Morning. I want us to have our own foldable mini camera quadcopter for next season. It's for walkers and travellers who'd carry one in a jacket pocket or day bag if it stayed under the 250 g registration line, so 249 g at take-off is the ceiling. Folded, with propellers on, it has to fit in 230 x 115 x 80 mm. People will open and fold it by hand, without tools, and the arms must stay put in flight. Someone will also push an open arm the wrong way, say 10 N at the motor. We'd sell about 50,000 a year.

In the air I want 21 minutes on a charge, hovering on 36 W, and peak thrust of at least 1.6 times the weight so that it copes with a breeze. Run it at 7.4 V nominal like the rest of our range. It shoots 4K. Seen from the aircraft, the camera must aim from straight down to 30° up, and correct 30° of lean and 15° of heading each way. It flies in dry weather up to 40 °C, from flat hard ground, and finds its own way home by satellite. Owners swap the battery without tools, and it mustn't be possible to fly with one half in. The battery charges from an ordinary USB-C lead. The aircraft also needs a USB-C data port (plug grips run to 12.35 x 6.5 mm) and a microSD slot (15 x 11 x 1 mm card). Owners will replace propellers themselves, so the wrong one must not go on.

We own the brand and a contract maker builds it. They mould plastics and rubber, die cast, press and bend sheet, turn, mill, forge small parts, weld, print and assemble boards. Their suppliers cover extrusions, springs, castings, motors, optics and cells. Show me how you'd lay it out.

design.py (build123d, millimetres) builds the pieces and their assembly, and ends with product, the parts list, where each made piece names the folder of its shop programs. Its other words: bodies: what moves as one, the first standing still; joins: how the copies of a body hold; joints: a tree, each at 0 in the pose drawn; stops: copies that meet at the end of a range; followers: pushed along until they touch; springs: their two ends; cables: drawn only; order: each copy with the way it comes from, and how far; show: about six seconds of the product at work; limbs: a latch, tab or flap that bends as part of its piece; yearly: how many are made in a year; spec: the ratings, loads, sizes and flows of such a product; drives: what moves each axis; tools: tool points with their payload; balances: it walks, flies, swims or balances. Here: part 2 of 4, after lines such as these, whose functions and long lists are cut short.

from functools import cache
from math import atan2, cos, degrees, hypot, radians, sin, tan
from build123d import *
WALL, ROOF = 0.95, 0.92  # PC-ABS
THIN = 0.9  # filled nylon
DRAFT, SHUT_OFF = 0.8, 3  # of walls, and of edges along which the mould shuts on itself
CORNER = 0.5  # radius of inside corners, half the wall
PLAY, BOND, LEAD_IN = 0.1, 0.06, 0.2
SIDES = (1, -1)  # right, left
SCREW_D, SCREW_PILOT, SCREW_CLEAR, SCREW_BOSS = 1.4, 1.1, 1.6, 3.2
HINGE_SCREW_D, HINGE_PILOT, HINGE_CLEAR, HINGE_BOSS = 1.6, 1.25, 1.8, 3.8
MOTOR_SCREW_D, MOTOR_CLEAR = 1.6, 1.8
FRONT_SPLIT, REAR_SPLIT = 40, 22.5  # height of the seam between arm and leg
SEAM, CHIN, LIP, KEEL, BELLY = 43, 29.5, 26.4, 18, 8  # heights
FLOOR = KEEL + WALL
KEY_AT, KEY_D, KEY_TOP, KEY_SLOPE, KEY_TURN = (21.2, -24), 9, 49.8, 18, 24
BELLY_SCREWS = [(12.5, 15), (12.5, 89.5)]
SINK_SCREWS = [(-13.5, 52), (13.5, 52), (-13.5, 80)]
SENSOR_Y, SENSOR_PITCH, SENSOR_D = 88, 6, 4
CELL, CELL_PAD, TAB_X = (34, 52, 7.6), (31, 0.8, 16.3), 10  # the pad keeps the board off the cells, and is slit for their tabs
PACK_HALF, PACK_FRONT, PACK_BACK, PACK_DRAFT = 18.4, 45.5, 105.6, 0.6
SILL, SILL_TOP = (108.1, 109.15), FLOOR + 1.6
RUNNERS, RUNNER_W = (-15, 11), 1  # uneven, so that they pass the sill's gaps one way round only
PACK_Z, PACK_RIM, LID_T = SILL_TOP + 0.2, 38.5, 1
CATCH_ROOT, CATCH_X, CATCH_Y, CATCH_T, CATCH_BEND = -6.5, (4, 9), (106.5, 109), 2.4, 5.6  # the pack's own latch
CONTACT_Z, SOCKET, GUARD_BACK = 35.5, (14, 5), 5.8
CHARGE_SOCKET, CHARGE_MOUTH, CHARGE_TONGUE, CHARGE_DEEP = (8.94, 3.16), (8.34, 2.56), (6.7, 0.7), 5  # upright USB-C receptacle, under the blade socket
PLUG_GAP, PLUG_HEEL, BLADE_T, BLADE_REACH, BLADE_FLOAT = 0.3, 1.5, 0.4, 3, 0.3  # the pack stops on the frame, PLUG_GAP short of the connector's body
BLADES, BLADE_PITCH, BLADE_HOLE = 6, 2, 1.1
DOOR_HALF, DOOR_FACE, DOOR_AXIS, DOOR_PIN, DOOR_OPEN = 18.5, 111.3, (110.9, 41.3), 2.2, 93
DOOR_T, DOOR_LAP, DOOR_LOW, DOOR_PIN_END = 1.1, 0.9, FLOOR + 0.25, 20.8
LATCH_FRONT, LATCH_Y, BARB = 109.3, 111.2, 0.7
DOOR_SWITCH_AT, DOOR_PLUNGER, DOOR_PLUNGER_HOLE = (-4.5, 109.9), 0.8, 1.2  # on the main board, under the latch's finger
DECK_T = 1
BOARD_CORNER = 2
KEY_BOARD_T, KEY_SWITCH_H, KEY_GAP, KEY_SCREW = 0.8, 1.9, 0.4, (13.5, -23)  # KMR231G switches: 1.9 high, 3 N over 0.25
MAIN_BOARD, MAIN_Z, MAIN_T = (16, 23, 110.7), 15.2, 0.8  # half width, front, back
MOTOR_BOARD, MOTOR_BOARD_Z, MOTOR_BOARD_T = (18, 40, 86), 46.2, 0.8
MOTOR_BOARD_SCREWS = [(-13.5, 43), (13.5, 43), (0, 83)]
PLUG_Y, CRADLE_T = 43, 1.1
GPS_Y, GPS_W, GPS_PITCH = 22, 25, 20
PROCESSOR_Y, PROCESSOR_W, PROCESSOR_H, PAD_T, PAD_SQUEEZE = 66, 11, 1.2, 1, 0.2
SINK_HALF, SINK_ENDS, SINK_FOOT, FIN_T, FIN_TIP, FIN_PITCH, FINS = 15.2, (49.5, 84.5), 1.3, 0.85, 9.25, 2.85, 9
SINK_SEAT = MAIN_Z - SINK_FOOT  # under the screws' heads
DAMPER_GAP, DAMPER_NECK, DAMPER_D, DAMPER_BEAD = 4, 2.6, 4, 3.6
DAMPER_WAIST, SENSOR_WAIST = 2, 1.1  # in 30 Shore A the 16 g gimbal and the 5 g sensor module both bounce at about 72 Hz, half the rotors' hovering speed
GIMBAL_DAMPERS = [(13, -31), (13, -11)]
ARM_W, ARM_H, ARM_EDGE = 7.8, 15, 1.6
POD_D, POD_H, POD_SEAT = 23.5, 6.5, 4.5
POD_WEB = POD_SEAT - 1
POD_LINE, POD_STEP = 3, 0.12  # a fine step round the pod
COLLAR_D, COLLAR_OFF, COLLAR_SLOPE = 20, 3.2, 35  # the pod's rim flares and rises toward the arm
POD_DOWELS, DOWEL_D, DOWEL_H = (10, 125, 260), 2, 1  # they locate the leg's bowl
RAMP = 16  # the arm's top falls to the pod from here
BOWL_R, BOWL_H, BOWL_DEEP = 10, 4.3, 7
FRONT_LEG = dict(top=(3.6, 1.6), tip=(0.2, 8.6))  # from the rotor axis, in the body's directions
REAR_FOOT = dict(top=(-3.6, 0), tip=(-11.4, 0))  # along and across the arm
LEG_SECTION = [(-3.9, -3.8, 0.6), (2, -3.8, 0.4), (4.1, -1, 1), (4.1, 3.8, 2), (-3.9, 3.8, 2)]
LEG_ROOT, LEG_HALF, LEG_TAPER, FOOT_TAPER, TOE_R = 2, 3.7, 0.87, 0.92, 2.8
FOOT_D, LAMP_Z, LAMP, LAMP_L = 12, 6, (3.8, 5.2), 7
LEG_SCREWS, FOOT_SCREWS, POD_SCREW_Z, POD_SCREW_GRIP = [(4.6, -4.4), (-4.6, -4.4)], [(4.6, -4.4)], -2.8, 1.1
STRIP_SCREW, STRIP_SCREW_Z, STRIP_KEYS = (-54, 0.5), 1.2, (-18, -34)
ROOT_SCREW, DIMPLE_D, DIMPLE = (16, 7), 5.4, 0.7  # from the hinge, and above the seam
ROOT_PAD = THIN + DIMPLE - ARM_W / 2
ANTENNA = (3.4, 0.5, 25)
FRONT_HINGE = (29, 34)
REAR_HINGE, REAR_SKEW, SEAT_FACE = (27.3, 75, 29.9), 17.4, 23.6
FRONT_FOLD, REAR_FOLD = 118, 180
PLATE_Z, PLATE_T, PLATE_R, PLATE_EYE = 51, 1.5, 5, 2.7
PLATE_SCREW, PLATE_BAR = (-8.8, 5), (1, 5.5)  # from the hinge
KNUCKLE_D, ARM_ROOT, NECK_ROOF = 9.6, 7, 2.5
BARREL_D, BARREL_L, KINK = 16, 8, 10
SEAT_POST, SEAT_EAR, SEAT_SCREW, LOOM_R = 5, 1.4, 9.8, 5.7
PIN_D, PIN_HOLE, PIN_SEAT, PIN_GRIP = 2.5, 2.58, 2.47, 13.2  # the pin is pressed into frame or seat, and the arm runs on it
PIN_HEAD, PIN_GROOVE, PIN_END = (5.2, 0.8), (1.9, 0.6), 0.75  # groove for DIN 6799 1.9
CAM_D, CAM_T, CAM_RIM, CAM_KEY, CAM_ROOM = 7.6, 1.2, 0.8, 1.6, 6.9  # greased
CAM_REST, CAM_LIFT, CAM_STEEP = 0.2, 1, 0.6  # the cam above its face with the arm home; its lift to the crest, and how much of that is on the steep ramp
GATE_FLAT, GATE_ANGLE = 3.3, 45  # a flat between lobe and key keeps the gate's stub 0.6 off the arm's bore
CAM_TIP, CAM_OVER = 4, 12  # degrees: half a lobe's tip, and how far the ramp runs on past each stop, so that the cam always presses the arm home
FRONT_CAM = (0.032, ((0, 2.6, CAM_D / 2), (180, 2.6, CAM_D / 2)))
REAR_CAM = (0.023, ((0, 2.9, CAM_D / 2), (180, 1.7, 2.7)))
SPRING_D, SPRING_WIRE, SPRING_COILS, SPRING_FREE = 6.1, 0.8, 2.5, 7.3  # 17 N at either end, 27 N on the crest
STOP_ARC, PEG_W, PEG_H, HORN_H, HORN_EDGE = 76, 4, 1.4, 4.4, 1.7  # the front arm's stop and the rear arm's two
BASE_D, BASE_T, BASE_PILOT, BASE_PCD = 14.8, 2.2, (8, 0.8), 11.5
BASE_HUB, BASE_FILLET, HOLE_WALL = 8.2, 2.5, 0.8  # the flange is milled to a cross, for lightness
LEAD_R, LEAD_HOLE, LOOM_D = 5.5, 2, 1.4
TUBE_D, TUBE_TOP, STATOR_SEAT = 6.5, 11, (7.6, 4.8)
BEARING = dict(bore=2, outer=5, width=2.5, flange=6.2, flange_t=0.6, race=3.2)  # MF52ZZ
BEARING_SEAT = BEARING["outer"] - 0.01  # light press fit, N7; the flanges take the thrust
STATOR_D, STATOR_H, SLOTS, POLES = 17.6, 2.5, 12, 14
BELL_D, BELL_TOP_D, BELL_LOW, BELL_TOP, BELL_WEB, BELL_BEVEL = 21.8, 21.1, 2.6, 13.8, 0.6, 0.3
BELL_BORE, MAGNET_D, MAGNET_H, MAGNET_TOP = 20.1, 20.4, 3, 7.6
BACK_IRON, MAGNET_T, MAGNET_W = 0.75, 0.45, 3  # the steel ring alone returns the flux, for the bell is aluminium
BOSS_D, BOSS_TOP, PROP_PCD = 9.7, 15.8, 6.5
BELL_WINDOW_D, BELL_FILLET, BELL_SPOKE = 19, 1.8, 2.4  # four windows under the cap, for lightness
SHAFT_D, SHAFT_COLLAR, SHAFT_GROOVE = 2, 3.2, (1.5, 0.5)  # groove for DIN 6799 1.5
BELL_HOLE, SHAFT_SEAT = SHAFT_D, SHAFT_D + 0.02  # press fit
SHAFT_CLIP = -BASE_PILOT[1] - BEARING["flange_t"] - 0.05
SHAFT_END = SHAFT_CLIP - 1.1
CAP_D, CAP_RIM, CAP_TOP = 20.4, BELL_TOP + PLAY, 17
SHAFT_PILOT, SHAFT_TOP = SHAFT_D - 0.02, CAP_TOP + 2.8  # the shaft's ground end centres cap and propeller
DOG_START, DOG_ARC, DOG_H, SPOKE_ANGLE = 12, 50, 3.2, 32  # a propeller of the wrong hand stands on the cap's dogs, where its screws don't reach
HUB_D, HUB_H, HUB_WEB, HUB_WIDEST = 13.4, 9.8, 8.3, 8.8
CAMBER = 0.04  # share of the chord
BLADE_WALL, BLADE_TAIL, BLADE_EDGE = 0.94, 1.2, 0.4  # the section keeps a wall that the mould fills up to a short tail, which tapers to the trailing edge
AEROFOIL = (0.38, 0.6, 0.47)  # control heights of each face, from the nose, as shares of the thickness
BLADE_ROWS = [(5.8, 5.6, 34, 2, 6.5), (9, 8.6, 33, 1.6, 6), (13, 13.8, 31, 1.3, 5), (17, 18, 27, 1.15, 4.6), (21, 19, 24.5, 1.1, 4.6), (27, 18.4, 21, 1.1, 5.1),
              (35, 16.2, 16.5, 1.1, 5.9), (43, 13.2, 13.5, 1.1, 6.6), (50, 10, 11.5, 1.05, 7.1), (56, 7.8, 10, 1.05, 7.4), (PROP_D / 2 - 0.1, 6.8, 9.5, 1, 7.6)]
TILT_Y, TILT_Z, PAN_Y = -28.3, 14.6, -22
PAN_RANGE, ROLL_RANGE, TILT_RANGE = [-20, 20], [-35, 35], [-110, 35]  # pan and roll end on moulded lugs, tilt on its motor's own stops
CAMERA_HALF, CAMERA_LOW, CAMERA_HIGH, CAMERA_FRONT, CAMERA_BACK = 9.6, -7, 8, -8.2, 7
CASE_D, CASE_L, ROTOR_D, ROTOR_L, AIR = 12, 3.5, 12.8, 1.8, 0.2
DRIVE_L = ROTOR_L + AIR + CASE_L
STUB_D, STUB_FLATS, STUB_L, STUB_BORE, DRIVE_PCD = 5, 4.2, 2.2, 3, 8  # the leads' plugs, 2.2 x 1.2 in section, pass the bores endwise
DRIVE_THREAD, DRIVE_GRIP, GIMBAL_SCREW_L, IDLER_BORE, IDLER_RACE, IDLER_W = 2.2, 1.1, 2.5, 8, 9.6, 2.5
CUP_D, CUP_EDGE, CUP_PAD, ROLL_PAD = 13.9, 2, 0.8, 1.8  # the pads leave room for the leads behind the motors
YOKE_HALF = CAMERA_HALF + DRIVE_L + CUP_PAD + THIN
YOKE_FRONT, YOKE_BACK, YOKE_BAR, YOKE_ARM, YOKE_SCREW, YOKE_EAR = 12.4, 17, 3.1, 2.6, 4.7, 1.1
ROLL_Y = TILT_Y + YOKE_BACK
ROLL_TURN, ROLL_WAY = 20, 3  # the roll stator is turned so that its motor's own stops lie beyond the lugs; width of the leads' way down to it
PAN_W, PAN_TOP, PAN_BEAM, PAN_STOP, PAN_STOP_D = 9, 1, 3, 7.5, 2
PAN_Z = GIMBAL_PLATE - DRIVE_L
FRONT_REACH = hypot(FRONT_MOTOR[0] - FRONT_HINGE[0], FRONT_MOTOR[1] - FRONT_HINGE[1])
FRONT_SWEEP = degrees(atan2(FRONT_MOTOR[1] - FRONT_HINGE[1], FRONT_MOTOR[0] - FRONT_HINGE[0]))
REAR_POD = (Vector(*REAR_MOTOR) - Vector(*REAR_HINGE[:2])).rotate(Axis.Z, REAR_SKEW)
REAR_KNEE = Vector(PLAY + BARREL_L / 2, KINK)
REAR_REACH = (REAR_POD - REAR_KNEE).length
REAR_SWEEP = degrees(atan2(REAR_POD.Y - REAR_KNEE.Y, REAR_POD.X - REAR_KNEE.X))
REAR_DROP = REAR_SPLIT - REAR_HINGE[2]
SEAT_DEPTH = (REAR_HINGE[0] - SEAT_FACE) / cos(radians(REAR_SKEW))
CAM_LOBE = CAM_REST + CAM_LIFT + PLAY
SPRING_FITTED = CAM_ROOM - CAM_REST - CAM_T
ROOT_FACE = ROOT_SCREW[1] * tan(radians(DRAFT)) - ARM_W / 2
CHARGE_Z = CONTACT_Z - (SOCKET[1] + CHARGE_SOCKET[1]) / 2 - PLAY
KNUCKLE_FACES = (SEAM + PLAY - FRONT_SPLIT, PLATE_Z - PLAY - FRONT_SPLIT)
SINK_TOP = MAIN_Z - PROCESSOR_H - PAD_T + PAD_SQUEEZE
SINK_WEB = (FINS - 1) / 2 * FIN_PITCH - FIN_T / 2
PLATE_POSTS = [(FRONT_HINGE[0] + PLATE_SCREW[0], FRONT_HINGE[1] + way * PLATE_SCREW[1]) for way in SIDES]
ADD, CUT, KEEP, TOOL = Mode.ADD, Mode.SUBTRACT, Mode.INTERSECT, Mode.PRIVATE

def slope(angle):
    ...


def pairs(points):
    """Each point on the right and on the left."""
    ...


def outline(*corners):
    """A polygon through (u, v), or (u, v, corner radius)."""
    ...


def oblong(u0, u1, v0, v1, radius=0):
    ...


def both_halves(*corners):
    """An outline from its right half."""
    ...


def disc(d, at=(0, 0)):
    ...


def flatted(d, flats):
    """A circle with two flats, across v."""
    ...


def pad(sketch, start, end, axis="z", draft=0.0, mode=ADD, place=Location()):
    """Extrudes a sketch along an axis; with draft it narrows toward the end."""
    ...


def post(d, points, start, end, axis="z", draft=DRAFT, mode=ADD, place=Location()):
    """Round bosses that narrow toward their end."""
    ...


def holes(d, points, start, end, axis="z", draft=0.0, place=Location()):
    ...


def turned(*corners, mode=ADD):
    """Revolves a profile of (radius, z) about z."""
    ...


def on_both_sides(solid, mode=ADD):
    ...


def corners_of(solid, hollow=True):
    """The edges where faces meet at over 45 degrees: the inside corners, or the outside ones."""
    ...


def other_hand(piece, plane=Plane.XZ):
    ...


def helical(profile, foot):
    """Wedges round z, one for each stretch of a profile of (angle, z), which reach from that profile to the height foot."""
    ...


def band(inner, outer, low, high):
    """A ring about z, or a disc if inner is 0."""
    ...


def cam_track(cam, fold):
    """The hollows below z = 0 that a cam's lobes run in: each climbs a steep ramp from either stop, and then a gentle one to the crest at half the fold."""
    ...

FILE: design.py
def make_damper(waist=DAMPER_WAIST):
    half = [(0, 2), (1, 2), (DAMPER_BEAD / 2, 1.3), (DAMPER_BEAD / 2, 1), (DAMPER_NECK / 2, 1), (DAMPER_NECK / 2, 0), (DAMPER_D / 2, 0), (DAMPER_D / 2, -0.5), (waist / 2, -0.65, 0.5)]
    half = [(r, DAMPER_GAP / 2 + z * DECK_T, *corner) for r, z, *corner in half]
    with BuildPart() as part:
        turned(*half, *((r, -z, *corner) for r, z, *corner in reversed(half)))
    return part.part


def make_sensor_damper():
    return make_damper(SENSOR_WAIST)


def sink_section():
    """As (x, z). The outer fins rise to the feet, which lie on the board's edges."""
    under, outer = SINK_TOP - FIN_T, SINK_WEB + FIN_T
    foot = [(SINK_WEB, under), (SINK_WEB, FIN_TIP), (outer, FIN_TIP), (outer, SINK_SEAT), (SINK_HALF, SINK_SEAT), (SINK_HALF, MAIN_Z), (SINK_WEB, MAIN_Z), (SINK_WEB, SINK_TOP)]
    corners = foot + [(-x, z) for x, z in reversed(foot)]
    for k in range(1, FINS - 1):
        x = (k - (FINS - 1) / 2) * FIN_PITCH
        corners += [(x - FIN_T / 2, under), (x - FIN_T / 2, FIN_TIP), (x + FIN_T / 2, FIN_TIP), (x + FIN_T / 2, under)]
    return corners


def make_heat_sink():
    """Its fins run fore and aft, with the air."""
    with BuildPart() as part:
        pad(outline(*sink_section()), *SINK_ENDS, "y")
        holes(SCREW_CLEAR, SINK_SCREWS, SINK_SEAT, MAIN_Z)
    return part.part


# ======== Battery pack


def pack_plan(inset=0.0):
    return oblong(inset - PACK_HALF, PACK_HALF - inset, PACK_FRONT + inset, PACK_BACK - inset, max(1.6 - inset, 0.8))


def pack_notch():
    """Both sockets drop into it from the rim."""
    (wide, high), step, half = CHARGE_SOCKET, CONTACT_Z - SOCKET[1] / 2, SOCKET[0] / 2
    low = CHARGE_Z - high / 2 - 0.05
    notch = both_halves((wide / 2, low, 1.2), (wide / 2 + (step - low) * slope(SHUT_OFF), step), (half + 0.03, step), (half + 0.03 + (PACK_RIM - step) * slope(SHUT_OFF), PACK_RIM))
    return pad(notch, PACK_FRONT - 2, PACK_FRONT + 2, "y", mode=TOOL)


def make_pack_case():
    """A finger across its back springs a barb in behind the frame's sill; pinched toward the lid's tab, it lets go."""
    (front, back), top, hook, tab = CATCH_Y, PACK_Z + CATCH_T, SILL[0] - PLAY / 2, DOOR_FACE - 3 * PLAY
    with BuildPart() as part:
        pad(pack_plan(), PACK_RIM, PACK_Z, draft=PACK_DRAFT)
        for x in RUNNERS:
            pad(oblong(x - RUNNER_W / 2, x + RUNNER_W / 2, PACK_FRONT + 0.6, PACK_BACK - 0.6, 0.45), PACK_Z, FLOOR + PLAY / 2)
        pad(outline((CATCH_ROOT - 6, PACK_BACK - 0.5), (CATCH_ROOT, PACK_BACK - 0.5), (CATCH_ROOT, front, 0.4), (CATCH_X[0], front), (CATCH_X[0], back), (CATCH_ROOT - 3, back, 1)), PACK_Z, top)
        pad(outline((front, top), (front, PACK_Z), (hook - 0.3, SILL_TOP - BARB), (hook, SILL_TOP - BARB), (hook, PACK_Z), (back, PACK_Z), (back, top - 1.1), (tab, top - 1.1), (tab, top)), *CATCH_X, "x")
        pad(pack_plan(WALL), PACK_RIM, PACK_Z + WALL, draft=PACK_DRAFT, mode=CUT)
        fillet(part.edges(Select.LAST).group_by(Axis.Z)[0], CORNER)
        add(pack_notch(), mode=CUT)
    return part.part


def make_pack_lid():
    end = DOOR_FACE - 3 * PLAY
    with BuildPart() as part:
        pad(pack_plan(WALL + 0.05), PACK_RIM, PACK_RIM - 0.4)  # tongue for the weld
        pad(pack_plan(2 * WALL + 0.05), PACK_RIM, PACK_RIM - 0.4, mode=CUT)
        pad(pack_plan(), PACK_RIM, PACK_RIM + LID_T)
        pad(oblong(-11, 11, PACK_BACK - 3, end, 1.2), PACK_RIM, PACK_RIM + LID_T)  # pull tab: the door shuts only when the pack is home
        pad(oblong(-9, 9, end - 1.2, end), PACK_RIM, PACK_RIM - 1.2)  # lip for a fingernail
    return part.part


def make_cell():
    with BuildPart() as part:
        Box(*CELL)
        fillet(part.edges().filter_by(Axis.Y), 2)
        fillet(part.faces().sort_by(Axis.Y)[-1].edges(), CORNER)  # the pouch's folded end
    return part.part


def make_cell_pad():
    with BuildPart() as part:
        Box(*CELL_PAD, align=(Align.CENTER, Align.MIN, Align.MIN))
        with Locations(pairs([(TAB_X, 0, (k + 0.5) * CELL[2]) for k in range(2)])):
            Box(5, 2 * CELL_PAD[1], 0.4, mode=CUT)
    return part.part


def blade_places():
    return [(k - (BLADES - 1) / 2) * BLADE_PITCH for k in range(BLADES)]


def make_pack_guard():
    """Protection and charging board with its two sockets. Each slot is a funnel, which leads to a pair of sprung contacts that float with the blade."""
    grip, free = BLADE_T / 2, BLADE_T / 2 + BLADE_FLOAT
    slot = both_halves((free + 0.3, 0), (free, 0.6), (grip, 1.4), (grip, 2.2), (free, 2.6), (free, BLADE_REACH + PLUG_GAP))
    with BuildPart() as part:
        pad(oblong(-SOCKET[0] / 2, SOCKET[0] / 2, -SOCKET[1] / 2, SOCKET[1] / 2), 0, CHARGE_DEEP, "y")
        pad(oblong(-15, 15, PACK_Z + WALL - CONTACT_Z, SOCKET[1] / 2), CHARGE_DEEP, GUARD_BACK, "y")
        for (wide, high), start, mode in ((CHARGE_SOCKET, 0, ADD), (CHARGE_MOUTH, 0, CUT), (CHARGE_TONGUE, 0.5, ADD)):
            pad(Pos(0, CHARGE_Z - CONTACT_Z) * oblong(-wide / 2, wide / 2, -high / 2, high / 2, high / 2 - 0.02), start, CHARGE_DEEP, "y", mode=mode)
        for x in blade_places():
            pad(Pos(x, 0) * slot, -2, 2, mode=CUT)
    return part.part


def make_battery_plug():
    drop = CONTACT_Z - MOTOR_BOARD_Z
    face = PACK_FRONT - PLUG_Y
    with BuildPart() as part:
        pad(oblong(-SOCKET[0] / 2, SOCKET[0] / 2, -PLUG_HEEL, face - PLUG_GAP), 0, drop - SOCKET[1] / 2)
        for x in blade_places():
            pad(oblong(face - 1, face + BLADE_REACH, drop - 1.5, drop + 1.5, 0.6), x - BLADE_T / 2, x + BLADE_T / 2, "x")
        post(0.9, [(x, 0) for x in blade_places()], 0, MOTOR_BOARD_T + 0.8, draft=0)
    return part.part


# ======== Boards and modules


def make_main_board():
    half, front, back = MAIN_BOARD
    with BuildPart() as part:
        pad(oblong(-half, half, front, back, BOARD_CORNER), 0, MAIN_T)
        holes(SCREW_CLEAR, SINK_SCREWS + pairs(BELLY_SCREWS[1:]), 0, MAIN_T)
    return part.part


def make_motor_board():
    half, front, back = MOTOR_BOARD
    with BuildPart() as part:
        pad(oblong(-half, half, front, back, BOARD_CORNER), 0, MOTOR_BOARD_T)
        holes(SCREW_CLEAR, MOTOR_BOARD_SCREWS, 0, MOTOR_BOARD_T)
        holes(BLADE_HOLE, [(x, PLUG_Y) for x in blade_places()], 0, MOTOR_BOARD_T)
    return part.part


def make_key_board():
    (x, y), r = KEY_AT, KEY_D / 2 + 0.7
    with BuildPart() as part:
        pad(both_halves((x - r - 1, y - 4), (x - r + 1, y - r), (x + r, y - r, r - 0.2), (x + r, y + r, r - 0.2)), 0, KEY_BOARD_T)
        holes(SCREW_CLEAR, pairs([KEY_SCREW]), 0, KEY_BOARD_T)
    return part.part


def make_satellite_module():
    with BuildPart() as part:
        with BuildSketch():
            RectangleRounded(GPS_W, GPS_W, 2.5)
            with GridLocations(GPS_PITCH, GPS_PITCH, 2, 2):
                Circle(DAMPER_NECK / 2, mode=CUT)
        extrude(amount=DECK_T)
        pad(oblong(-7.5, 7.5, -7.5, 7.5, 1.5), DECK_T, DECK_T + 4)  # ceramic patch
        post(2, [(0, 1)], DECK_T + 4, DECK_T + 4.5)
        pad(oblong(-5, 5, -6, 4), 0, -1.8)  # receiver
        pad(oblong(-4, 4, 8, 12), 0, -2)  # socket
    return part.part


def make_downward_module():
    with BuildPart() as part:
        pad(oblong(-9, 9, -3, 3, 1), 0, -2)
        post(SENSOR_D, [(k * SENSOR_PITCH, 0) for k in (-1, 0, 1)], -2, BELLY + 0.4 - MAIN_Z, draft=0)
    return part.part


def make_door_switch():
    """About its plunger, which is drawn held down by the latched door."""
    with BuildPart() as part:
        pad(oblong(-1.5, 1.5, -1.6, 0.7), 0, 1.9)
        post(DOOR_PLUNGER, [(0, 0)], 0, DOOR_LOW - PLAY - MAIN_Z - MAIN_T, draft=0)
    return part.part


def make_processor(height=PROCESSOR_H):
    with BuildPart() as part:
        Box(PROCESSOR_W, PROCESSOR_W, height, align=(Align.CENTER, Align.CENTER, Align.MAX))
    return part.part


def make_thermal_pad():
    return make_processor(PAD_T)


# ======== Arms and legs: the rotor axis is z, the arm runs to -x, and z = 0 is the seam between them


def arm_section(wall=0.0, top=ARM_H):
    half, low = ARM_W / 2 - wall, -wall
    return both_halves((half - low * slope(DRAFT), low), (half - (top - wall) * slope(DRAFT), top - wall, ARM_EDGE - wall))


def beam(length, wall=0.0):
    """The arm's channel from the pod back over length, or with a wall the room in it."""
    rim, bevel = POD_D / 2 - 0.4, 1.15 * wall
    nose = [(-POD_D / 2 + 3, -1), (-POD_D / 2 + 3, POD_WEB), (-rim - bevel, POD_WEB)] if wall else [(-rim + 1, -1), (-rim + 1, POD_H)]
    side = outline((-length, -1), *nose, (-rim - bevel, POD_H), (-RAMP - bevel - 0.5, ARM_H + 1), (-length, ARM_H + 1))
    return (pad(arm_section(wall), -length, 0, "x", mode=TOOL) & pad(side, -ARM_W, ARM_W, "y", mode=TOOL)).solid()


def motor_screws():
    return [(0, way * BASE_PCD / 2) for way in SIDES]


@cache
def pod_body():
    """The motor's pod, with a fine step round it and a collar that sweeps up to the arm."""
    with BuildPart() as part:
        post(COLLAR_D, [(-COLLAR_OFF, 0)], 0, ARM_H)
        split(bisect_by=Plane(Pos(-COLLAR_D / 3, 0, POD_H) * Rot(0, COLLAR_SLOPE, 0)), keep=Keep.BOTTOM)
        holes(BELL_D + 0.8, [(0, 0)], POD_H, ARM_H, draft=-DRAFT)
        post(POD_D, [(0, 0)], 0, POD_LINE)
        post(POD_D - 2 * POD_STEP, [(0, 0)], 0, POD_H)
    return part.part.solid()


def finish_pod(screws, place=Location()):
    """Hollows the pod from both sides, and gives it the motor's seat and the leg's bosses and dowels."""
    dowels = [tuple(Vector(POD_D / 2 - 1.4, 0).rotate(Axis.Z, angle))[:2] for angle in POD_DOWELS]
    (bowl_room,) = post(POD_D - 2.2 * WALL - PLAY, [(0, 0)], 0, -BOWL_H, draft=degrees(atan2(POD_D / 2 - BOWL_R, BOWL_H)), mode=TOOL, place=place)
    holes(POD_D - 2 * (THIN + POD_STEP) - 0.2, [(0, 0)], POD_H + 0.01, POD_SEAT, draft=DRAFT, place=place)
    holes(POD_D - 2 * THIN, [(0, 0)], 0, POD_WEB, draft=DRAFT, place=place)
    post(DOWEL_D, dowels, 0, POD_WEB, draft=-DRAFT, place=place)
    add([(dowel & bowl_room).solid() for dowel in post(DOWEL_D, dowels, 0, -DOWEL_H, mode=TOOL, place=place)])
    post(SCREW_BOSS, screws, POD_WEB, POD_SCREW_Z, place=place)
    holes(SCREW_PILOT, screws, POD_SCREW_Z, POD_SCREW_Z + 4.6, place=place)
    holes(BASE_PILOT[0] + PLAY, [(0, 0)], POD_WEB, POD_SEAT, place=place)
    holes(MOTOR_CLEAR, motor_screws(), POD_WEB, POD_SEAT, place=place)
    pad(oblong(-LEAD_R - 1.4, 0, -1.3, 1.3, 1.2), POD_WEB, POD_SEAT, mode=CUT, place=place)


def cam_keys(play=0.0):
    """The two radial keys that a cam slides on, or with play its notches."""
    return [oblong(-(CAM_KEY + play) / 2, (CAM_KEY + play) / 2, way * (SPRING_D / 2 + 0.15 - 2 * play), way * (CAM_D / 2 + 0.3)) for way in SIDES]


def cam_pocket(place):
    """Room for cam and spring above the face that the cam runs on, round a sleeve for the pin."""
    sleeve = CAM_REST + CAM_T + CAM_LIFT + 0.2
    holes(CAM_D + 2 * PLAY, [(0, 0)], 0, CAM_ROOM, draft=0.6, place=place)
    for key in cam_keys():
        pad(key, PLAY, CAM_ROOM, draft=-0.6, place=place)
    post(SPRING_D - 2 * SPRING_WIRE - PLAY, [(0, 0)], CAM_ROOM, sleeve, draft=0.6, place=place)
    holes(PIN_HOLE, [(0, 0)], 0, 2 * CAM_ROOM, place=place)
    holes(PIN_HOLE + 2 * LEAD_IN, [(0, 0)], sleeve, sleeve + 2 * LEAD_IN, draft=45, place=place)


def wire_way():
    """The notch beside the front knuckle by which the wires leave the arm."""
    near, far, roof = 5.2 - FRONT_REACH, ARM_ROOT + 0.4 - FRONT_REACH, KNUCKLE_FACES[1] - NECK_ROOF
    lean = (roof + 1) * slope(SHUT_OFF)
    return pad(outline((near - lean, -1), (far + lean, -1), (far, roof), (near, roof)), -ARM_W, 0, "y", mode=TOOL)


def under_knuckle(reach):
    """The step in the front arm's root that takes the frame's lower lug."""
    root, low = ARM_ROOT - FRONT_REACH, KNUCKLE_FACES[0]
    return pad(outline((root - reach, low), (root, low), (root + (low + 1) * slope(SHUT_OFF), -1), (root - reach, -1)), -reach, reach, "y", mode=TOOL)

@cache
def make_right_front_arm():
    hinge, root, (low, high) = -FRONT_REACH, ARM_ROOT - FRONT_REACH, KNUCKLE_FACES
    screw_x, screw_z = hinge + ROOT_SCREW[0], ROOT_SCREW[1]
    with BuildPart() as room:
        add(beam(FRONT_REACH - KNUCKLE_D / 2, THIN))
        pad(outline((hinge, high - NECK_ROOF), (root + 1.4, high - NECK_ROOF), (root + 1.6, ARM_H), (hinge, ARM_H)), -ARM_W, ARM_W, "y", mode=CUT)
        pad(oblong(hinge, hinge + KNUCKLE_D / 2, -ARM_W, ARM_W), low - 1, ARM_H, draft=-DRAFT, mode=CUT)
        pad(oblong(screw_x - 3, screw_x + 3, -ARM_W, ROOT_PAD), -1, ARM_H, draft=-DRAFT, mode=CUT)  # pad behind the dimple
        pad(outline((hinge, 1.6), (root + 2, 1.6), (root + 10, ARM_W / 2), (hinge, ARM_W / 2)), -1, ARM_H, draft=-DRAFT, mode=CUT)  # the neck's thick wall
    with BuildPart() as part:
        add(beam(FRONT_REACH))
        pad(outline((hinge, high), (root, high), (root + PLAY, ARM_H - 1), (root + 1.2, ARM_H + 0.1), (hinge, ARM_H + 0.1)), -ARM_W, ARM_W, "y", mode=CUT)
        add(under_knuckle(ARM_ROOT), mode=CUT)
        post(KNUCKLE_D, [(hinge, 0)], low, high, draft=0.6)
        add(pod_body())
        add(room.part, mode=CUT)
        finish_pod(LEG_SCREWS)
        cam_pocket(Pos(hinge, 0, low - PLAY))
        stop = Pos(hinge, 0) * Rot(0, 0, -STOP_ARC / 2) * (Plane.XZ * oblong(PLATE_EYE + 0.25, PLATE_R, high, high + PLAY + PLATE_T))
        revolve(stop, Axis((hinge, 0, 0), (0, 0, 1)), STOP_ARC)
        add(wire_way(), mode=CUT)
        holes(DIMPLE_D + 0.5, [(screw_x, screw_z)], ROOT_FACE - 0.2, ROOT_FACE + DIMPLE, "y", 55)
        holes(SCREW_CLEAR, [(screw_x, screw_z)], ROOT_FACE, 0, "y")
    return part.part


def make_left_front_arm():
    return other_hand(make_right_front_arm())


def rear_pod_place():
    """The rear pod, seen from the rear hinge, whose axis is x."""
    return Pos(REAR_POD.X, REAR_POD.Y, REAR_DROP) * Rot(0, 0, REAR_SWEEP)


def rear_beam(wall=0.0):
    """The rear arm's channel, which leaves the barrel square and then bends outward."""
    mitre = Plane(REAR_KNEE, z_dir=Vector(1, 0).rotate(Axis.Z, (90 + REAR_SWEEP) / 2))
    stub = pad(arm_section(wall), 6 if wall else 0, 2 * KINK, "y", mode=TOOL, place=Pos(REAR_KNEE.X, 0, REAR_DROP))
    return (stub.split(mitre, Keep.BOTTOM) + (rear_pod_place() * beam(REAR_REACH + KINK, wall)).split(mitre, Keep.TOP)).solid()


@cache
def make_right_rear_arm():
    on_axis, rim = Plane.YZ.location, BARREL_D / 2 - THIN
    x, y = STRIP_SCREW
    with BuildPart() as wire_room:
        post(2 * rim, [(0, 0)], 0, PLAY + BARREL_L - 1, "x")
        holes(CAM_D + 2 * (PLAY + THIN), [(0, 0)], 0, BARREL_L, "x", -DRAFT)
        pad(oblong(-PEG_W / 2, PEG_W / 2, -BARREL_D, 0), 0, BARREL_L, "x", -DRAFT, CUT)
        fillet(corners_of(wire_room.part, hollow=False).filter_by_position(Axis.X, 1, BARREL_L), CORNER)
    with BuildPart() as room:
        add(rear_beam(THIN))
        pad(oblong(x - 1.5, x + 1.5, y - 1.5, y + 5, 1.4), STRIP_SCREW_Z, ARM_H, draft=-0.6, mode=CUT, place=rear_pod_place())  # boss for the cover
    with BuildPart() as part:
        add(rear_beam())
        post(BARREL_D, [(0, 0)], PLAY, PLAY + BARREL_L, "x", 0)
        add(rear_pod_place() * pod_body())
        add([room.part, wire_room.part], mode=CUT)
        finish_pod(FOOT_SCREWS, rear_pod_place())
        cam_pocket(on_axis * Rot(0, 0, 90))
        pad(oblong(-PEG_W / 2, PEG_W / 2, -rim + 0.6, -CAM_D / 2 - 0.3), PLAY, -PEG_H, "x")  # stop peg
        holes(SCREW_PILOT, [STRIP_SCREW], STRIP_SCREW_Z, STRIP_SCREW_Z + 4.2, place=rear_pod_place())
    return part.part


def make_left_rear_arm():
    return other_hand(make_right_rear_arm())


def leg_line(front):
    """The middle of a leg at its top and on the ground, and its run for each millimetre of rise."""
    ends, turn, split = (FRONT_LEG, -FRONT_SWEEP, FRONT_SPLIT) if front else (REAR_FOOT, 0, REAR_SPLIT)
    top, tip = (Vector(*ends[end], z).rotate(Axis.Z, turn) for end, z in (("top", -LEG_ROOT), ("tip", -split)))
    return top, tip, (top - tip) / (top.Z - tip.Z)


def leaning(section, start, end, narrowed):
    """A prism from start to end, where it is narrowed to that share."""
    return Solid.make_loft([Pos(start) * section.wire(), Pos(end) * scale(section, narrowed, about=(0, 0, 0), mode=TOOL).wire()], ruled=True)


def bowl(wall=0.0):
    """The pod's underside."""
    side = (POD_D / 2 - BOWL_R) / BOWL_H
    rim, knee = POD_D / 2 - 1.1 * wall, BOWL_H - 0.75 * wall
    with BuildPart() as part:
        with BuildSketch(Plane.XZ):
            with BuildLine():
                Polyline((0, 1.05 * wall - BOWL_DEEP), (0, 0), (rim, 0), (rim - side * knee, -knee))
                TangentArc((0, 1.05 * wall - BOWL_DEEP), (rim - side * knee, -knee), tangent=(1, 0))
            make_face()
        revolve(axis=Axis.Z)
    return part.part.solid().rotate(Axis.Z, 25)


def leg_body(front, wall=0.0):
    top, tip, rise = leg_line(front)
    section, half, narrowed = (outline(*LEG_SECTION).rotate(Axis.Z, -FRONT_SWEEP), LEG_HALF, LEG_TAPER) if front else (disc(FOOT_D), FOOT_D / 2, FOOT_TAPER)
    inner = 1 - 1.08 * wall / half
    section = scale(section, inner, about=(0, 0, 0), mode=TOOL)
    body = leaning(section, top, tip + rise * wall * 1.1, (narrowed - 1 + inner) / inner)
    return body if front else body.fillet(TOE_R - wall, body.faces().sort_by(Axis.Z)[0].edges())


def leg_with_cover(front, length):
    """A hollow leg under the pod's bowl, with the strip that closes the arm. All its walls lean with the leg."""
    rise = leg_line(front)[2]
    in_bowl = [Vector(*at, POD_SCREW_Z - POD_SCREW_GRIP) for at in (LEG_SCREWS if front else FOOT_SCREWS)]
    on_strip = [] if front else [Vector(*STRIP_SCREW, STRIP_SCREW_Z - POD_SCREW_GRIP)]
    well, boss = oblong(-1.7, 1.95, -1.65, 1.65, 1.6), oblong(-2.75, 3, -2.55, 2.5, 2.45)
    with BuildPart() as room:
        add([bowl(WALL), leg_body(front, WALL)])
        for seat in in_bowl:
            add(leaning(boss, seat + rise * POD_SCREW_GRIP, seat - rise * 4, 1.12), mode=CUT)
    with BuildPart() as part:
        add([bowl(), leg_body(front)])
        fillet(corners_of(part.part), CORNER)
        pad(outline((-length, 0), (-length + 0.4, -WALL), (2 - POD_D / 2, -WALL), (2 - POD_D / 2, 0)), -ARM_W / 2, ARM_W / 2, "y")
        add(room.part, mode=CUT)
        for seat in on_strip:
            add(leaning(boss, seat - rise / 2, seat + rise * POD_SCREW_GRIP, 0.99))
        for seat in in_bowl + on_strip:
            add(leaning(well, seat, seat - rise * 3, 1.04), mode=CUT)
            add(leaning(oblong(-1.25, 0.8, -0.8, 0.9, 0.75), seat, seat + rise * POD_SCREW_GRIP, 1), mode=CUT)
        for x in STRIP_KEYS:  # cross ribs locate the strip in the channel
            add(leaning(oblong(-0.55, 0.55, THIN - ARM_W / 2 + 0.15, ARM_W / 2 - THIN - 0.1), Vector(x, 0, 0), Vector(x, 0, 0) + rise, 0.98))
    return part.part


@cache
def moulded_leg():
    x, top = ROOT_SCREW[0] - FRONT_REACH, ROOT_SCREW[1] + 1.8
    with BuildPart() as part:
        add(leg_with_cover(True, FRONT_REACH - ARM_ROOT - PLAY))
        loft([oblong(x - 3.4, x + 1.6, ROOT_PAD + 0.03, 1.4), Pos(0, 0, top) * oblong(x - 1.6, x + 1.6, ROOT_PAD + 0.03 + top * slope(DRAFT), 0.4)])  # post for the root screw
    return part.part


def make_right_leg():
    with BuildPart() as part:
        add(moulded_leg())
        holes(SCREW_PILOT, [(ROOT_SCREW[0] - FRONT_REACH, ROOT_SCREW[1])], -ARM_W, ARM_W, "y")
    return part.part


def make_left_leg():
    return other_hand(make_right_leg())


def lamp_centre():
    _, tip, rise = leg_line(False)
    return tip + rise * LAMP_Z


def lamp_hole():
    (x, _, z), (wide, high) = lamp_centre(), ((size + PLAY) / 2 for size in LAMP)
    return oblong(x - wide, x + wide, z - high, z + high, wide - 0.02)


@cache
def make_right_foot():
    with BuildPart() as part:
        add(leg_with_cover(False, REAR_REACH - 1.2))
        pad(lamp_hole(), 0, -FOOT_D, "y", mode=CUT)
    return part.part


def make_left_foot():
    return other_hand(make_right_foot())


def make_lamp():
    with BuildPart() as part:
        with BuildSketch():
            SlotOverall(LAMP[1], LAMP[0], rotation=90)
        extrude(amount=-LAMP_L)
        fillet(part.faces().sort_by(Axis.Z)[-1].edges(), 0.7)
    return part.part


def make_antenna():
    with BuildPart() as part:
        Box(*ANTENNA, align=(Align.CENTER, Align.MAX, Align.MAX))
    return part.part


# ======== Hinges


def plate_outline():
    """The plate that bridges the front hinges, as (x, y, radius). Each arm's stop runs between the two steps beside its eye."""
    (x, front), (_, back) = PLATE_POSTS[::-1]
    bar_front, bar_back = (FRONT_HINGE[1] + y for y in PLATE_BAR)
    start, sweep = FRONT_SWEEP - STOP_ARC / 2, FRONT_FOLD + STOP_ARC

    def on_rim(angle, radius, corner=0.0):
        point = Vector(*FRONT_HINGE) + Vector(radius, 0).rotate(Axis.Z, angle)
        return (point.X, point.Y, corner)

    eye = [on_rim(start + sweep * k / 6, PLATE_EYE / cos(radians(sweep / 6)), PLATE_EYE - 0.1) for k in (1, 3, 5)]
    right = [(x - 2.5, bar_front, 3), (x - 2.5, front - 2.5, 2.4), (x + 1.4, front - 2.5, 2.4), (x + 3.4, front + 0.4, 1), on_rim(start, PLATE_R), on_rim(start, PLATE_EYE), *eye,
             on_rim(start + sweep, PLATE_EYE), on_rim(start + sweep, PLATE_R), (x + 3.4, back - 0.4, 1), (x + 1.4, back + 2.5, 2.4), (x - 1.2, back + 2.5, 2.4), (x - 3.2, bar_back, 2)]
    return right + [(-u, v, radius) for u, v, radius in reversed(right)]


def make_hinge_plate():
    with BuildPart() as part:
        pad(outline(*plate_outline()), 0, PLATE_T)
        holes(PIN_HOLE, pairs([FRONT_HINGE]), 0, PLATE_T)
        holes(HINGE_CLEAR, pairs(PLATE_POSTS), 0, PLATE_T)
    return part.part


def seat_footprint():
    """What the rear hinge's seat covers of the frame's flank."""
    with BuildSketch() as sketch:
        Ellipse(BARREL_D / 2 / cos(radians(REAR_SKEW)) + 0.25, BARREL_D / 2 + 0.25)
        SlotCenterToCenter(2 * SEAT_SCREW, HINGE_BOSS + 0.2, rotation=90)
    return sketch.sketch.face()


def seat_flank():
    """The frame's flank, seen from the rear hinge."""
    return Pos(-SEAT_DEPTH, 0, 0) * Rot(0, 0, REAR_SKEW)


@cache
def make_hinge_seat():
    """The wedge that sets the right rear hinge askew; the hinge's axis is x. Open, the arm bears on it twice: its peg on the rib, and its web on the horn."""
    rim, ear = BARREL_D / 2 - THIN, SEAT_EAR / 2 * sin(radians(REAR_SKEW))
    quarter = oblong(PEG_W / 2, BARREL_D, -BARREL_D, -HORN_EDGE)
    with BuildPart() as horn:
        post(2 * rim - 0.3, [(0, 0)], 0, HORN_H, "x")
        holes(CAM_D + 2 * (PLAY + THIN) + 0.3, [(0, 0)], 0, HORN_H, "x", -DRAFT)
        pad(quarter, 0, HORN_H, "x", DRAFT, KEEP)
        fillet(corners_of(horn.part, hollow=False).filter_by_position(Axis.X, 1, HORN_H - 1).sort_by(Axis.Y)[:2], CORNER)  # clear of the web's rounded corners
    with BuildPart() as horn_root:
        post(2 * rim + THIN, [(0, 0)], 0, -2 * SEAT_POST, "x", 0)
        pad(Pos(1, 0) * quarter, 0, -2 * SEAT_POST, "x", -0.6, KEEP)
    with BuildPart() as part:
        pad(oblong(ear - HINGE_BOSS / 2, ear + HINGE_BOSS / 2, -SEAT_SCREW - HINGE_BOSS / 2, SEAT_SCREW + HINGE_BOSS / 2, 1.8), 0, -2 * SEAT_POST, "x")
        pad(oblong(-20, 20, -20, 20), SEAT_EAR, 20, "x", mode=CUT, place=seat_flank())
        post(BARREL_D, [(0, 0)], 0, -2 * SEAT_POST, "x", -DRAFT)
        holes(2 * rim, [(0, 0)], 0, -2 * SEAT_POST, "x", DRAFT)
        pad(oblong(PEG_W / 2, PEG_W / 2 + 1.8, -rim, rim), 0, -2 * SEAT_POST, "x", -0.6)  # stops for the peg
        add([horn_root.part, horn.part])
        pad(oblong(-20, 20, -20, 20), 0, -20, "x", mode=CUT, place=seat_flank())
        post(CAM_D + PLAY, [(0, 0)], 0, -SEAT_POST, "x", -0.6)
        for hollow in cam_track(REAR_CAM, REAR_FOLD):
            add(Plane.YZ.location * Rot(0, 0, -90) * hollow, mode=CUT)
        holes(PIN_SEAT, [(0, 0)], 0, -SEAT_POST, "x")
        holes(HINGE_CLEAR + 0.3, [(ear, way * SEAT_SCREW) for way in SIDES], 0, -SEAT_POST, "x")
    return part.part


def make_left_hinge_seat():
    return other_hand(make_hinge_seat())


def make_cam(cam=FRONT_CAM):
    """A face cam, whose helical flanks lie flat on the track's ramps. Its rim seats the spring, and finds the arm's keys before the spring is loaded."""
    lead, lobes = cam
    foot, low, top, seat = CAM_TIP + (CAM_LOBE + PLAY) / lead, -2 * CAM_LOBE, CAM_T + CAM_RIM, (SPRING_D + PLAY) / 2
    lobe = helical([(-foot, PLAY), (-CAM_TIP, -CAM_LOBE), (CAM_TIP, -CAM_LOBE), (foot, PLAY)], CAM_T / 2)
    with BuildPart() as part:
        pad(disc(CAM_D + 1), 0, top)
        for angle, inner, outer in lobes:
            ring = band(inner, outer + PLAY if outer == CAM_D / 2 else outer, low, CAM_T).rotate(Axis.Z, 180)
            add([(wedge & ring).solid().rotate(Axis.Z, angle) for wedge in lobe])
        turned((PIN_HOLE / 2, low), (CAM_D / 2, low), (CAM_D / 2, top - LEAD_IN), (CAM_D / 2 - LEAD_IN, top), (seat, top), (seat, CAM_T), (PIN_HOLE / 2, CAM_T), mode=KEEP)
        for notch in cam_keys(PLAY):
            pad(notch, 0, top, mode=CUT)
        pad(oblong(GATE_FLAT, CAM_D, -CAM_D, CAM_D), low, top, mode=CUT, place=Rot(0, 0, GATE_ANGLE))
        pad(oblong(0, CAM_D, CAM_KEY / 2, CAM_D), CAM_T, top, mode=CUT)  # the rim is open where the flat would thin it
    return part.part


def make_rear_cam():
    return make_cam(REAR_CAM)


def make_spring():
    with BuildPart() as part:
        Cylinder(SPRING_D / 2, SPRING_FITTED, align=(Align.CENTER, Align.CENTER, Align.MIN))
        Hole(SPRING_D / 2 - SPRING_WIRE)
    return part.part


def pin_profile():
    (head, head_t), end = PIN_HEAD, PIN_GRIP + PIN_GROOVE[1] + PIN_END
    return [(0, -head_t), (head / 2 - 0.3, -head_t), (head / 2, 0.3 - head_t), (head / 2, 0), (PIN_D / 2, 0), (PIN_D / 2, end - 0.3), (PIN_D / 2 - 0.3, end), (0, end)]


def make_hinge_pin():
    with BuildPart() as part:
        turned(*pin_profile())
        revolve(Plane.XZ * oblong(PIN_GROOVE[0] / 2, PIN_D, PIN_GRIP, PIN_GRIP + PIN_GROOVE[1]), Axis.Z, mode=CUT)
    return part.part


# ======== Rotor motors and propellers: for base, bell, shaft and cap, z = 0 is the pod's seat


def base_profiles():
    """The motor base's outside as (radius, z), from its top and from its foot to the flange's lower edge."""
    (pilot, pilot_h), (step, step_h) = BASE_PILOT, STATOR_SEAT
    return ([(TUBE_D / 2 - LEAD_IN, TUBE_TOP), (TUBE_D / 2, TUBE_TOP - LEAD_IN), (TUBE_D / 2, step_h), (step / 2, step_h), (step / 2, BASE_T), (BASE_D / 2, BASE_T), (BASE_D / 2, 0)],
            [(pilot / 2 - LEAD_IN, -pilot_h), (pilot / 2, LEAD_IN - pilot_h), (pilot / 2, 0)])


def base_cross():
    """The flange in plan: two arms for the screws, one for the lead, and its twin, which steadies the motor."""
    with BuildSketch(mode=TOOL) as sketch:
        Circle(BASE_HUB / 2)
        SlotCenterToCenter(BASE_PCD, MOTOR_SCREW_D + 2 * HOLE_WALL, rotation=90)
        SlotCenterToCenter(2 * LEAD_R, LEAD_HOLE + 2 * HOLE_WALL)
        fillet(sketch.vertices().sort_by_distance((0, 0, 0))[:8], BASE_FILLET)
    return sketch.sketch.face()


def make_motor_base():
    (upper, lower), bore, foot = base_profiles(), BEARING_SEAT / 2, -BASE_PILOT[1]
    with BuildPart() as part:
        turned(*upper, *lower[::-1], (bore + LEAD_IN, foot), (bore, foot + LEAD_IN), (bore, TUBE_TOP - LEAD_IN), (bore + LEAD_IN, TUBE_TOP))
        pad(base_cross(), foot, TUBE_TOP, mode=KEEP)
        holes(MOTOR_SCREW_D, motor_screws(), 0, BASE_T)
        holes(LEAD_HOLE, pairs([(LEAD_R, 0)]), 0, BASE_T)
    return part.part


def make_stator():
    with BuildPart() as part:
        with BuildSketch():
            Circle(STATOR_D / 2)
            Circle(STATOR_D / 2 - 0.6, mode=CUT)
            with PolarLocations(STATOR_D / 2, SLOTS, 180 / SLOTS):
                Rectangle(2, 1, mode=CUT)
            with PolarLocations(STATOR_D / 4, SLOTS):
                Rectangle(STATOR_D / 2 - 0.6, 1.2)
            Circle(TUBE_D / 2 + 1.1)
            Circle(TUBE_D / 2 + 0.02, mode=CUT)
        extrude(amount=STATOR_H)
        with Locations((0, 0, STATOR_H / 2)), PolarLocations(STATOR_D / 2 - 2.4, SLOTS):
            Box(3, 2.4, STATOR_H + 1.6)  # coils
    return part.part


def make_magnet_ring():
    with BuildPart() as part:
        with BuildSketch():
            Circle(MAGNET_D / 2 - 0.02)
            Circle(MAGNET_D / 2 - BACK_IRON, mode=CUT)
            with PolarLocations(MAGNET_D / 2 - BACK_IRON, POLES):
                Rectangle(2 * MAGNET_T, MAGNET_W)
        extrude(amount=-MAGNET_H)
    return part.part


def prop_screws():
    return [(0, way * PROP_PCD / 2) for way in SIDES]


def bell_profiles():
    """The bell as (radius, z): its top from the boss outward, its skirt and its inside from the rim upward."""
    return ([(BOSS_D / 2 - LEAD_IN, BOSS_TOP), (BOSS_D / 2, BOSS_TOP - LEAD_IN), (BOSS_D / 2, BELL_TOP), (BELL_TOP_D / 2 - BELL_BEVEL, BELL_TOP)],
            [(BELL_D / 2, BELL_LOW), (BELL_TOP_D / 2, BELL_TOP - BELL_BEVEL)],
            [(MAGNET_D / 2 + LEAD_IN, BELL_LOW), (MAGNET_D / 2, BELL_LOW + LEAD_IN), (MAGNET_D / 2, MAGNET_TOP), (BELL_BORE / 2, MAGNET_TOP + LEAD_IN), (BELL_BORE / 2, BELL_TOP - BELL_WEB)])


def bell_windows():
    """The openings between the bell's spokes. The two wider spokes take the propeller's screws."""
    with BuildSketch(mode=TOOL) as sketch:
        Circle(BELL_WINDOW_D / 2)
        Rectangle(MOTOR_SCREW_D + 2 * HOLE_WALL, BELL_D, mode=CUT)
        Rectangle(BELL_D, BELL_SPOKE, mode=CUT)
        fillet(sketch.vertices(), BELL_FILLET)
    return sketch.sketch.faces()


def make_bell():
    top, skirt, inside = bell_profiles()
    with BuildPart() as part:
        turned(*top, *skirt[::-1], *inside, (BELL_HOLE / 2, BELL_TOP - BELL_WEB), (BELL_HOLE / 2, BOSS_TOP))
        for window in bell_windows():
            pad(window, BELL_TOP - BELL_WEB, BOSS_TOP, mode=CUT)
        holes(MOTOR_SCREW_D, prop_screws(), BELL_TOP - BELL_WEB, BOSS_TOP)
    return part.part


def shaft_profile(stock=0.0):
    r, low, high = SHAFT_D / 2 + stock, TUBE_TOP + BEARING["flange_t"], BELL_TOP - BELL_WEB
    seat, pilot = ([(r, high)], r) if stock else ([(SHAFT_SEAT / 2, high), (SHAFT_SEAT / 2, BOSS_TOP), (SHAFT_PILOT / 2, BOSS_TOP)], SHAFT_PILOT / 2)
    return [(0, SHAFT_END), (r - 0.2, SHAFT_END), (r, SHAFT_END + 0.2), (r, low), (SHAFT_COLLAR / 2, low), (SHAFT_COLLAR / 2, high), *seat, (pilot, SHAFT_TOP - 0.3), (pilot - 0.2, SHAFT_TOP), (0, SHAFT_TOP)]


def make_motor_shaft():
    with BuildPart() as part:
        turned(*shaft_profile())
        revolve(Plane.XZ * oblong(SHAFT_GROOVE[0] / 2, SHAFT_D, SHAFT_CLIP - SHAFT_GROOVE[1], SHAFT_CLIP), Axis.Z, mode=CUT)
    return part.part


def make_motor_cap():
    """For a motor that turns anticlockwise."""
    r, dog = CAP_D / 2, HUB_D / 2 - THIN - 0.3
    with BuildPart() as part:
        turned((0, CAP_TOP), (HUB_D / 2 + 0.5, CAP_TOP, 3), (r - 0.2, CAP_TOP - 1, 1.2), (r, CAP_RIM), (r - 1, CAP_RIM), (r - 1.2, BELL_TOP + 1.4), (HUB_D / 2, BOSS_TOP), (0, BOSS_TOP))
        for start in (DOG_START, DOG_START + 180):
            revolve((Plane.XZ * oblong(dog - 1, dog, CAP_TOP, CAP_TOP + DOG_H)).rotate(Axis.Z, start), Axis.Z, DOG_ARC)
        holes(MOTOR_CLEAR, prop_screws(), BOSS_TOP, CAP_TOP)
        holes(SHAFT_D, [(0, 0)], BOSS_TOP, CAP_TOP)
    return part.part


def make_cw_motor_cap():
    return other_hand(make_motor_cap())


def blade_curve(row, heights=(0, 0, 0, 0)):
    """From nose to tail of a section, on the propeller that turns anticlockwise: its camber line, or a face with these control heights above it."""
    radius, chord, angle, _, height = row
    place = Pos(radius, 0, height) * Rot(angle, 0, 0)
    return Edge.make_bezier(*((place * Pos(0, chord / 2 - (chord - BLADE_TAIL) * k / 3, arch * CAMBER * chord + above)).position for k, (arch, above) in enumerate(zip((0, 4 / 3, 4 / 3, 0), heights))))


@cache
def blade():
    """An aerofoil with a round nose and a tapered tail."""
    sections = []
    for row in BLADE_ROWS:
        heights, camber = [*(share * row[3] for share in AEROFOIL), BLADE_WALL / 2], blade_curve(row)
        top, under = (blade_curve(row, [way * height for height in heights]) for way in SIDES)
        nose = Edge.make_three_point_arc(under @ 0, camber @ 0 - (camber % 0) * 0.85 * heights[0], top @ 0)
        tail, land = camber @ 1 + (camber % 1) * BLADE_TAIL, (top @ 1 - under @ 1).normalized() * BLADE_EDGE / 2
        sections.append(Wire([top, *Wire.make_polygon([top @ 1, tail + land, tail - land, under @ 1], close=False).edges(), under, nose]))
    return Solid.make_loft(sections)


@cache
def make_ccw_propeller():
    r, taper = HUB_D / 2, HUB_WIDEST * slope(1)
    with BuildPart() as room:
        post(HUB_D - 2 * (taper + THIN), [(0, 0)], 0, HUB_WEB - 1, draft=0.6)
        pad(oblong(-1.75, 1.75, -HUB_D, HUB_D), 0, HUB_WEB, draft=-0.6, mode=CUT)  # boss for the shaft and both screws
        pad(oblong(-HUB_D, HUB_D, -THIN / 2, THIN / 2), 0, HUB_WEB, draft=-0.6, mode=CUT, place=Rot(0, 0, -SPOKE_ANGLE))  # rib that keys the hand
    with BuildPart() as part:
        turned((0, 0), (r - taper, 0), (r, HUB_WIDEST), (r - 0.05, HUB_H, 0.6), (0, HUB_H))
        with PolarLocations(0, 2):
            add(blade())
        add(room.part, mode=CUT)
        with BuildSketch(Plane.XY.offset(HUB_WEB)):  # spoked top
            Circle(r - 1.1)
            for angle in (-SPOKE_ANGLE, SPOKE_ANGLE):
                Rectangle(HUB_D, THIN, rotation=angle, mode=CUT)
            Circle(1.4, mode=CUT)
        extrude(amount=HUB_H, mode=CUT)
        holes(MOTOR_CLEAR, prop_screws(), HUB_WEB, 0, draft=-0.6)
        bore, seat = SHAFT_D / 2, SHAFT_TOP - CAP_TOP
        turned((0, 0), (bore + 0.3, 0), (bore, 0.3), (bore, seat), (bore - PLAY, HUB_WEB - 1), (0, HUB_WEB - 1), mode=CUT)
    return part.part


def make_cw_propeller():
    return other_hand(make_ccw_propeller())


# ======== Gimbal


def drive_screws():
    return [(0, way * DRIVE_PCD / 2) for way in SIDES]


def make_gimbal_rotor():
    """The turning part of a gimbal motor; its face is z = 0."""
    with BuildPart() as part:
        pad(flatted(STUB_D, STUB_FLATS), -STUB_L, 0)
        pad(disc(ROTOR_D), 0, ROTOR_L)
        pad(disc(STUB_BORE + 1), ROTOR_L, DRIVE_L - AIR)
        Hole(STUB_BORE / 2)
        holes(SCREW_D, drive_screws(), 0, ROTOR_L)
    return part.part


def make_gimbal_stator():
    with BuildPart() as part:
        pad(disc(CASE_D), DRIVE_L - CASE_L, DRIVE_L)
        holes(STUB_BORE + 1.06, [(0, 0)], 0, DRIVE_L)
        holes(SCREW_D, drive_screws(), DRIVE_L, DRIVE_L - DRIVE_THREAD)
    return part.part


def drive_seat(place, depth):
    """Hollows a cup for a gimbal motor whose face lies at place: two pads for its screws, and a way for the cable between them."""
    pad(disc(CASE_D + PLAY), DRIVE_L - CASE_L, DRIVE_L, mode=CUT, place=place)
    pad(flatted(CASE_D + PLAY, 3.4), DRIVE_L, DRIVE_L + depth, mode=CUT, place=place)
    holes(SCREW_CLEAR, drive_screws(), DRIVE_L, 2 * DRIVE_L, place=place)
    holes(2.8, drive_screws(), DRIVE_L + DRIVE_GRIP, 2 * DRIVE_L, place=place)


def make_gimbal_base():
    """About the pan axis."""
    (x, front), (_, back) = ((x, y - PAN_Y) for x, y in GIMBAL_DAMPERS)
    with BuildPart() as part:
        pad(both_halves((4, front + 2, 2), (x + 0.8, front - 3.6, 2.2), (x + 3.8, front + 0.6, 2.2), (8, (front + back) / 2, 2), (x + 3.8, back - 0.6, 2.2), (x + 0.8, back + 3.6, 2.2), (4, back - 3, 2)), 0, DECK_T)
        post(CUP_D, [(0, 0)], 0, -1.5)
        holes(CASE_D + PLAY, [(0, 0)], 0, -1.5)
        holes(DAMPER_NECK, pairs([(x, front), (x, back)]), 0, DECK_T)
        holes(SCREW_CLEAR, drive_screws(), 0, DECK_T)
        pad(oblong(-4.6, 4.6, -1.8, 1.8, 1.7), 0, DECK_T, mode=CUT)
        beam_half = PAN_W / 2 - (PAN_STOP + ROTOR_D / 2) * slope(0.6)
        stop = Vector(beam_half + PAN_STOP_D / 2 - DRIVE_L * slope(DRAFT), PAN_STOP).rotate(Axis.Z, PAN_RANGE[0])
        post(PAN_STOP_D, pairs([(stop.X, stop.Y)]), 0, -DRIVE_L - 1.5)  # pan stops
    return part.part


def pan_beam_edge(y):
    """A point on the lower edge of the pan arm's beam, which is deepest at its root."""
    root = ROLL_Y - PAN_Y + DRIVE_L - CASE_L + 1
    return y, PAN_Z - TILT_Z - PAN_BEAM + (root - y) * slope(SHUT_OFF)


def make_pan_arm():
    """From the pan motor back and down to the roll motor, about the point where their axes cross."""
    face, top, half = ROLL_Y - PAN_Y, PAN_Z - TILT_Z, PAN_W / 2
    mouth, back = face + DRIVE_L - CASE_L, face + DRIVE_L + ROLL_PAD + THIN
    with BuildPart() as part:
        pad(oblong(-half, half, 0, top + 1), -ROTOR_D / 2, back, "y", 0.6)
        pad(outline(pan_beam_edge(-ROTOR_D / 2), pan_beam_edge(back), (back, top), (-ROTOR_D / 2, top)), -PAN_W, PAN_W, "x", mode=KEEP)
        pad(both_halves((1.5, -ROTOR_D / 2, 2), (half + 1, -2), (half + 1, back)), 0, top, mode=KEEP)
        pad(oblong(-half + 0.3, half - 0.3, 0, top - 1), mouth + 1, back, "y", 0.6)
        post(CUP_D, [(0, 0)], mouth, back, "y", 0.6)
        pad(oblong(1.15 - half, half - 1.15, CASE_D / 2 - 2, top - PAN_TOP), -ROTOR_D / 2, face + DRIVE_L, "y", 0.6, CUT)
        lean = ROLL_RANGE[1] - 0.6
        stop = YOKE_BAR / cos(radians(lean)) + (half - 0.3) * slope(lean)
        on_both_sides(pad(oblong(half - 1.25, half - 0.3, stop, stop + 2.4), mouth + 1, face - 1.5, "y", 0.6, TOOL))  # roll stops
        drive_seat(roll_drive(Pos(0, face, 0)), ROLL_PAD)
        pad(oblong(-ROLL_WAY / 2, ROLL_WAY / 2, 0, top - 1.3), face + DRIVE_L, back - THIN, "y", mode=CUT)
        holes(STUB_D + PLAY, [(0, 0)], top - 2, top)
        holes(SCREW_CLEAR, drive_screws(), top - 2, top)
    return part.part


def roll_drive(place):
    """The roll motor's stator: its axis along y, its screws turned a little off the level."""
    return place * Rot(-90, 0, 90 + ROLL_TURN)


def tilt_drive(place):
    """The tilt motor: its axis along x, its screws and flats above and below."""
    return place * Plane.YZ.offset(CAMERA_HALF).location


def yoke_edge(x):
    """A point on the front edge of the yoke's bar, which widens toward the arm."""
    return x, YOKE_FRONT + PLAY + (CAMERA_HALF - 0.5 - x) * slope(SHUT_OFF)


def make_yoke_half():
    """Half of the roll yoke, about the middle of the tilt axis. The other half is the same piece turned over, and the two close round the roll motor's stub."""
    ear_y, mouth, web = (YOKE_FRONT + YOKE_BACK) / 2, CAMERA_HALF + DRIVE_L - CASE_L, YOKE_BACK - STUB_L
    with BuildPart() as part:
        post(CUP_D, [(0, 0)], mouth, YOKE_HALF, "x", 0.6)
        fillet(part.faces().sort_by(Axis.X)[-1].edges(), CUP_EDGE)
        pad(oblong(YOKE_FRONT - 1, YOKE_BACK, -YOKE_BAR, YOKE_BAR), 0.05, YOKE_HALF, "x", 0.6)
        pad(outline((0, YOKE_FRONT - 2), yoke_edge(0), yoke_edge(YOKE_HALF - YOKE_ARM), (YOKE_HALF, YOKE_FRONT), (YOKE_HALF, YOKE_FRONT - 2)), -CUP_D, CUP_D, mode=CUT)
        pad(outline((2, CUP_EDGE + 0.7 - CUP_D / 2), (YOKE_FRONT + 1, -YOKE_BAR + 0.2), (YOKE_FRONT + 1, YOKE_BAR - 0.2), (2, CUP_D / 2 - CUP_EDGE - 0.7)), YOKE_HALF - YOKE_ARM, YOKE_HALF, "x")
        pad(outline((YOKE_HALF - 2, YOKE_BACK), (YOKE_HALF + 1, YOKE_BACK), (YOKE_HALF + 1, YOKE_BACK - 3)), -CUP_D, CUP_D, mode=CUT)
        pad(oblong(ear_y - 1.7, ear_y + 1.7, 0, YOKE_SCREW + 1.7, 1.6), 0.05, YOKE_EAR, "x")
        pad(oblong(ear_y - 1.7, ear_y + 1.7, -YOKE_SCREW - 1.7, 0, 1.6), 0.05, 3, "x", DRAFT)
        pad(oblong(CASE_D / 2 - 1, web, THIN - YOKE_BAR, YOKE_BAR - THIN), 0, YOKE_HALF - THIN, "x", 0.6, CUT)  # cable channel
        drive_seat(tilt_drive(Location()), CUP_PAD)
        pad(flatted(STUB_D + BOND, STUB_FLATS + BOND), web - 1, YOKE_BACK, "y", mode=CUT)
        holes(SCREW_CLEAR, [(ear_y, YOKE_SCREW)], 0, 4, "x")
        holes(SCREW_PILOT, [(ear_y, -YOKE_SCREW)], 0, 4, "x")
    return part.part


def camera_section(wall=0.0):
    return oblong(wall - CAMERA_HALF, CAMERA_HALF - wall, CAMERA_LOW + wall, CAMERA_HIGH - wall, 1.5 - wall)
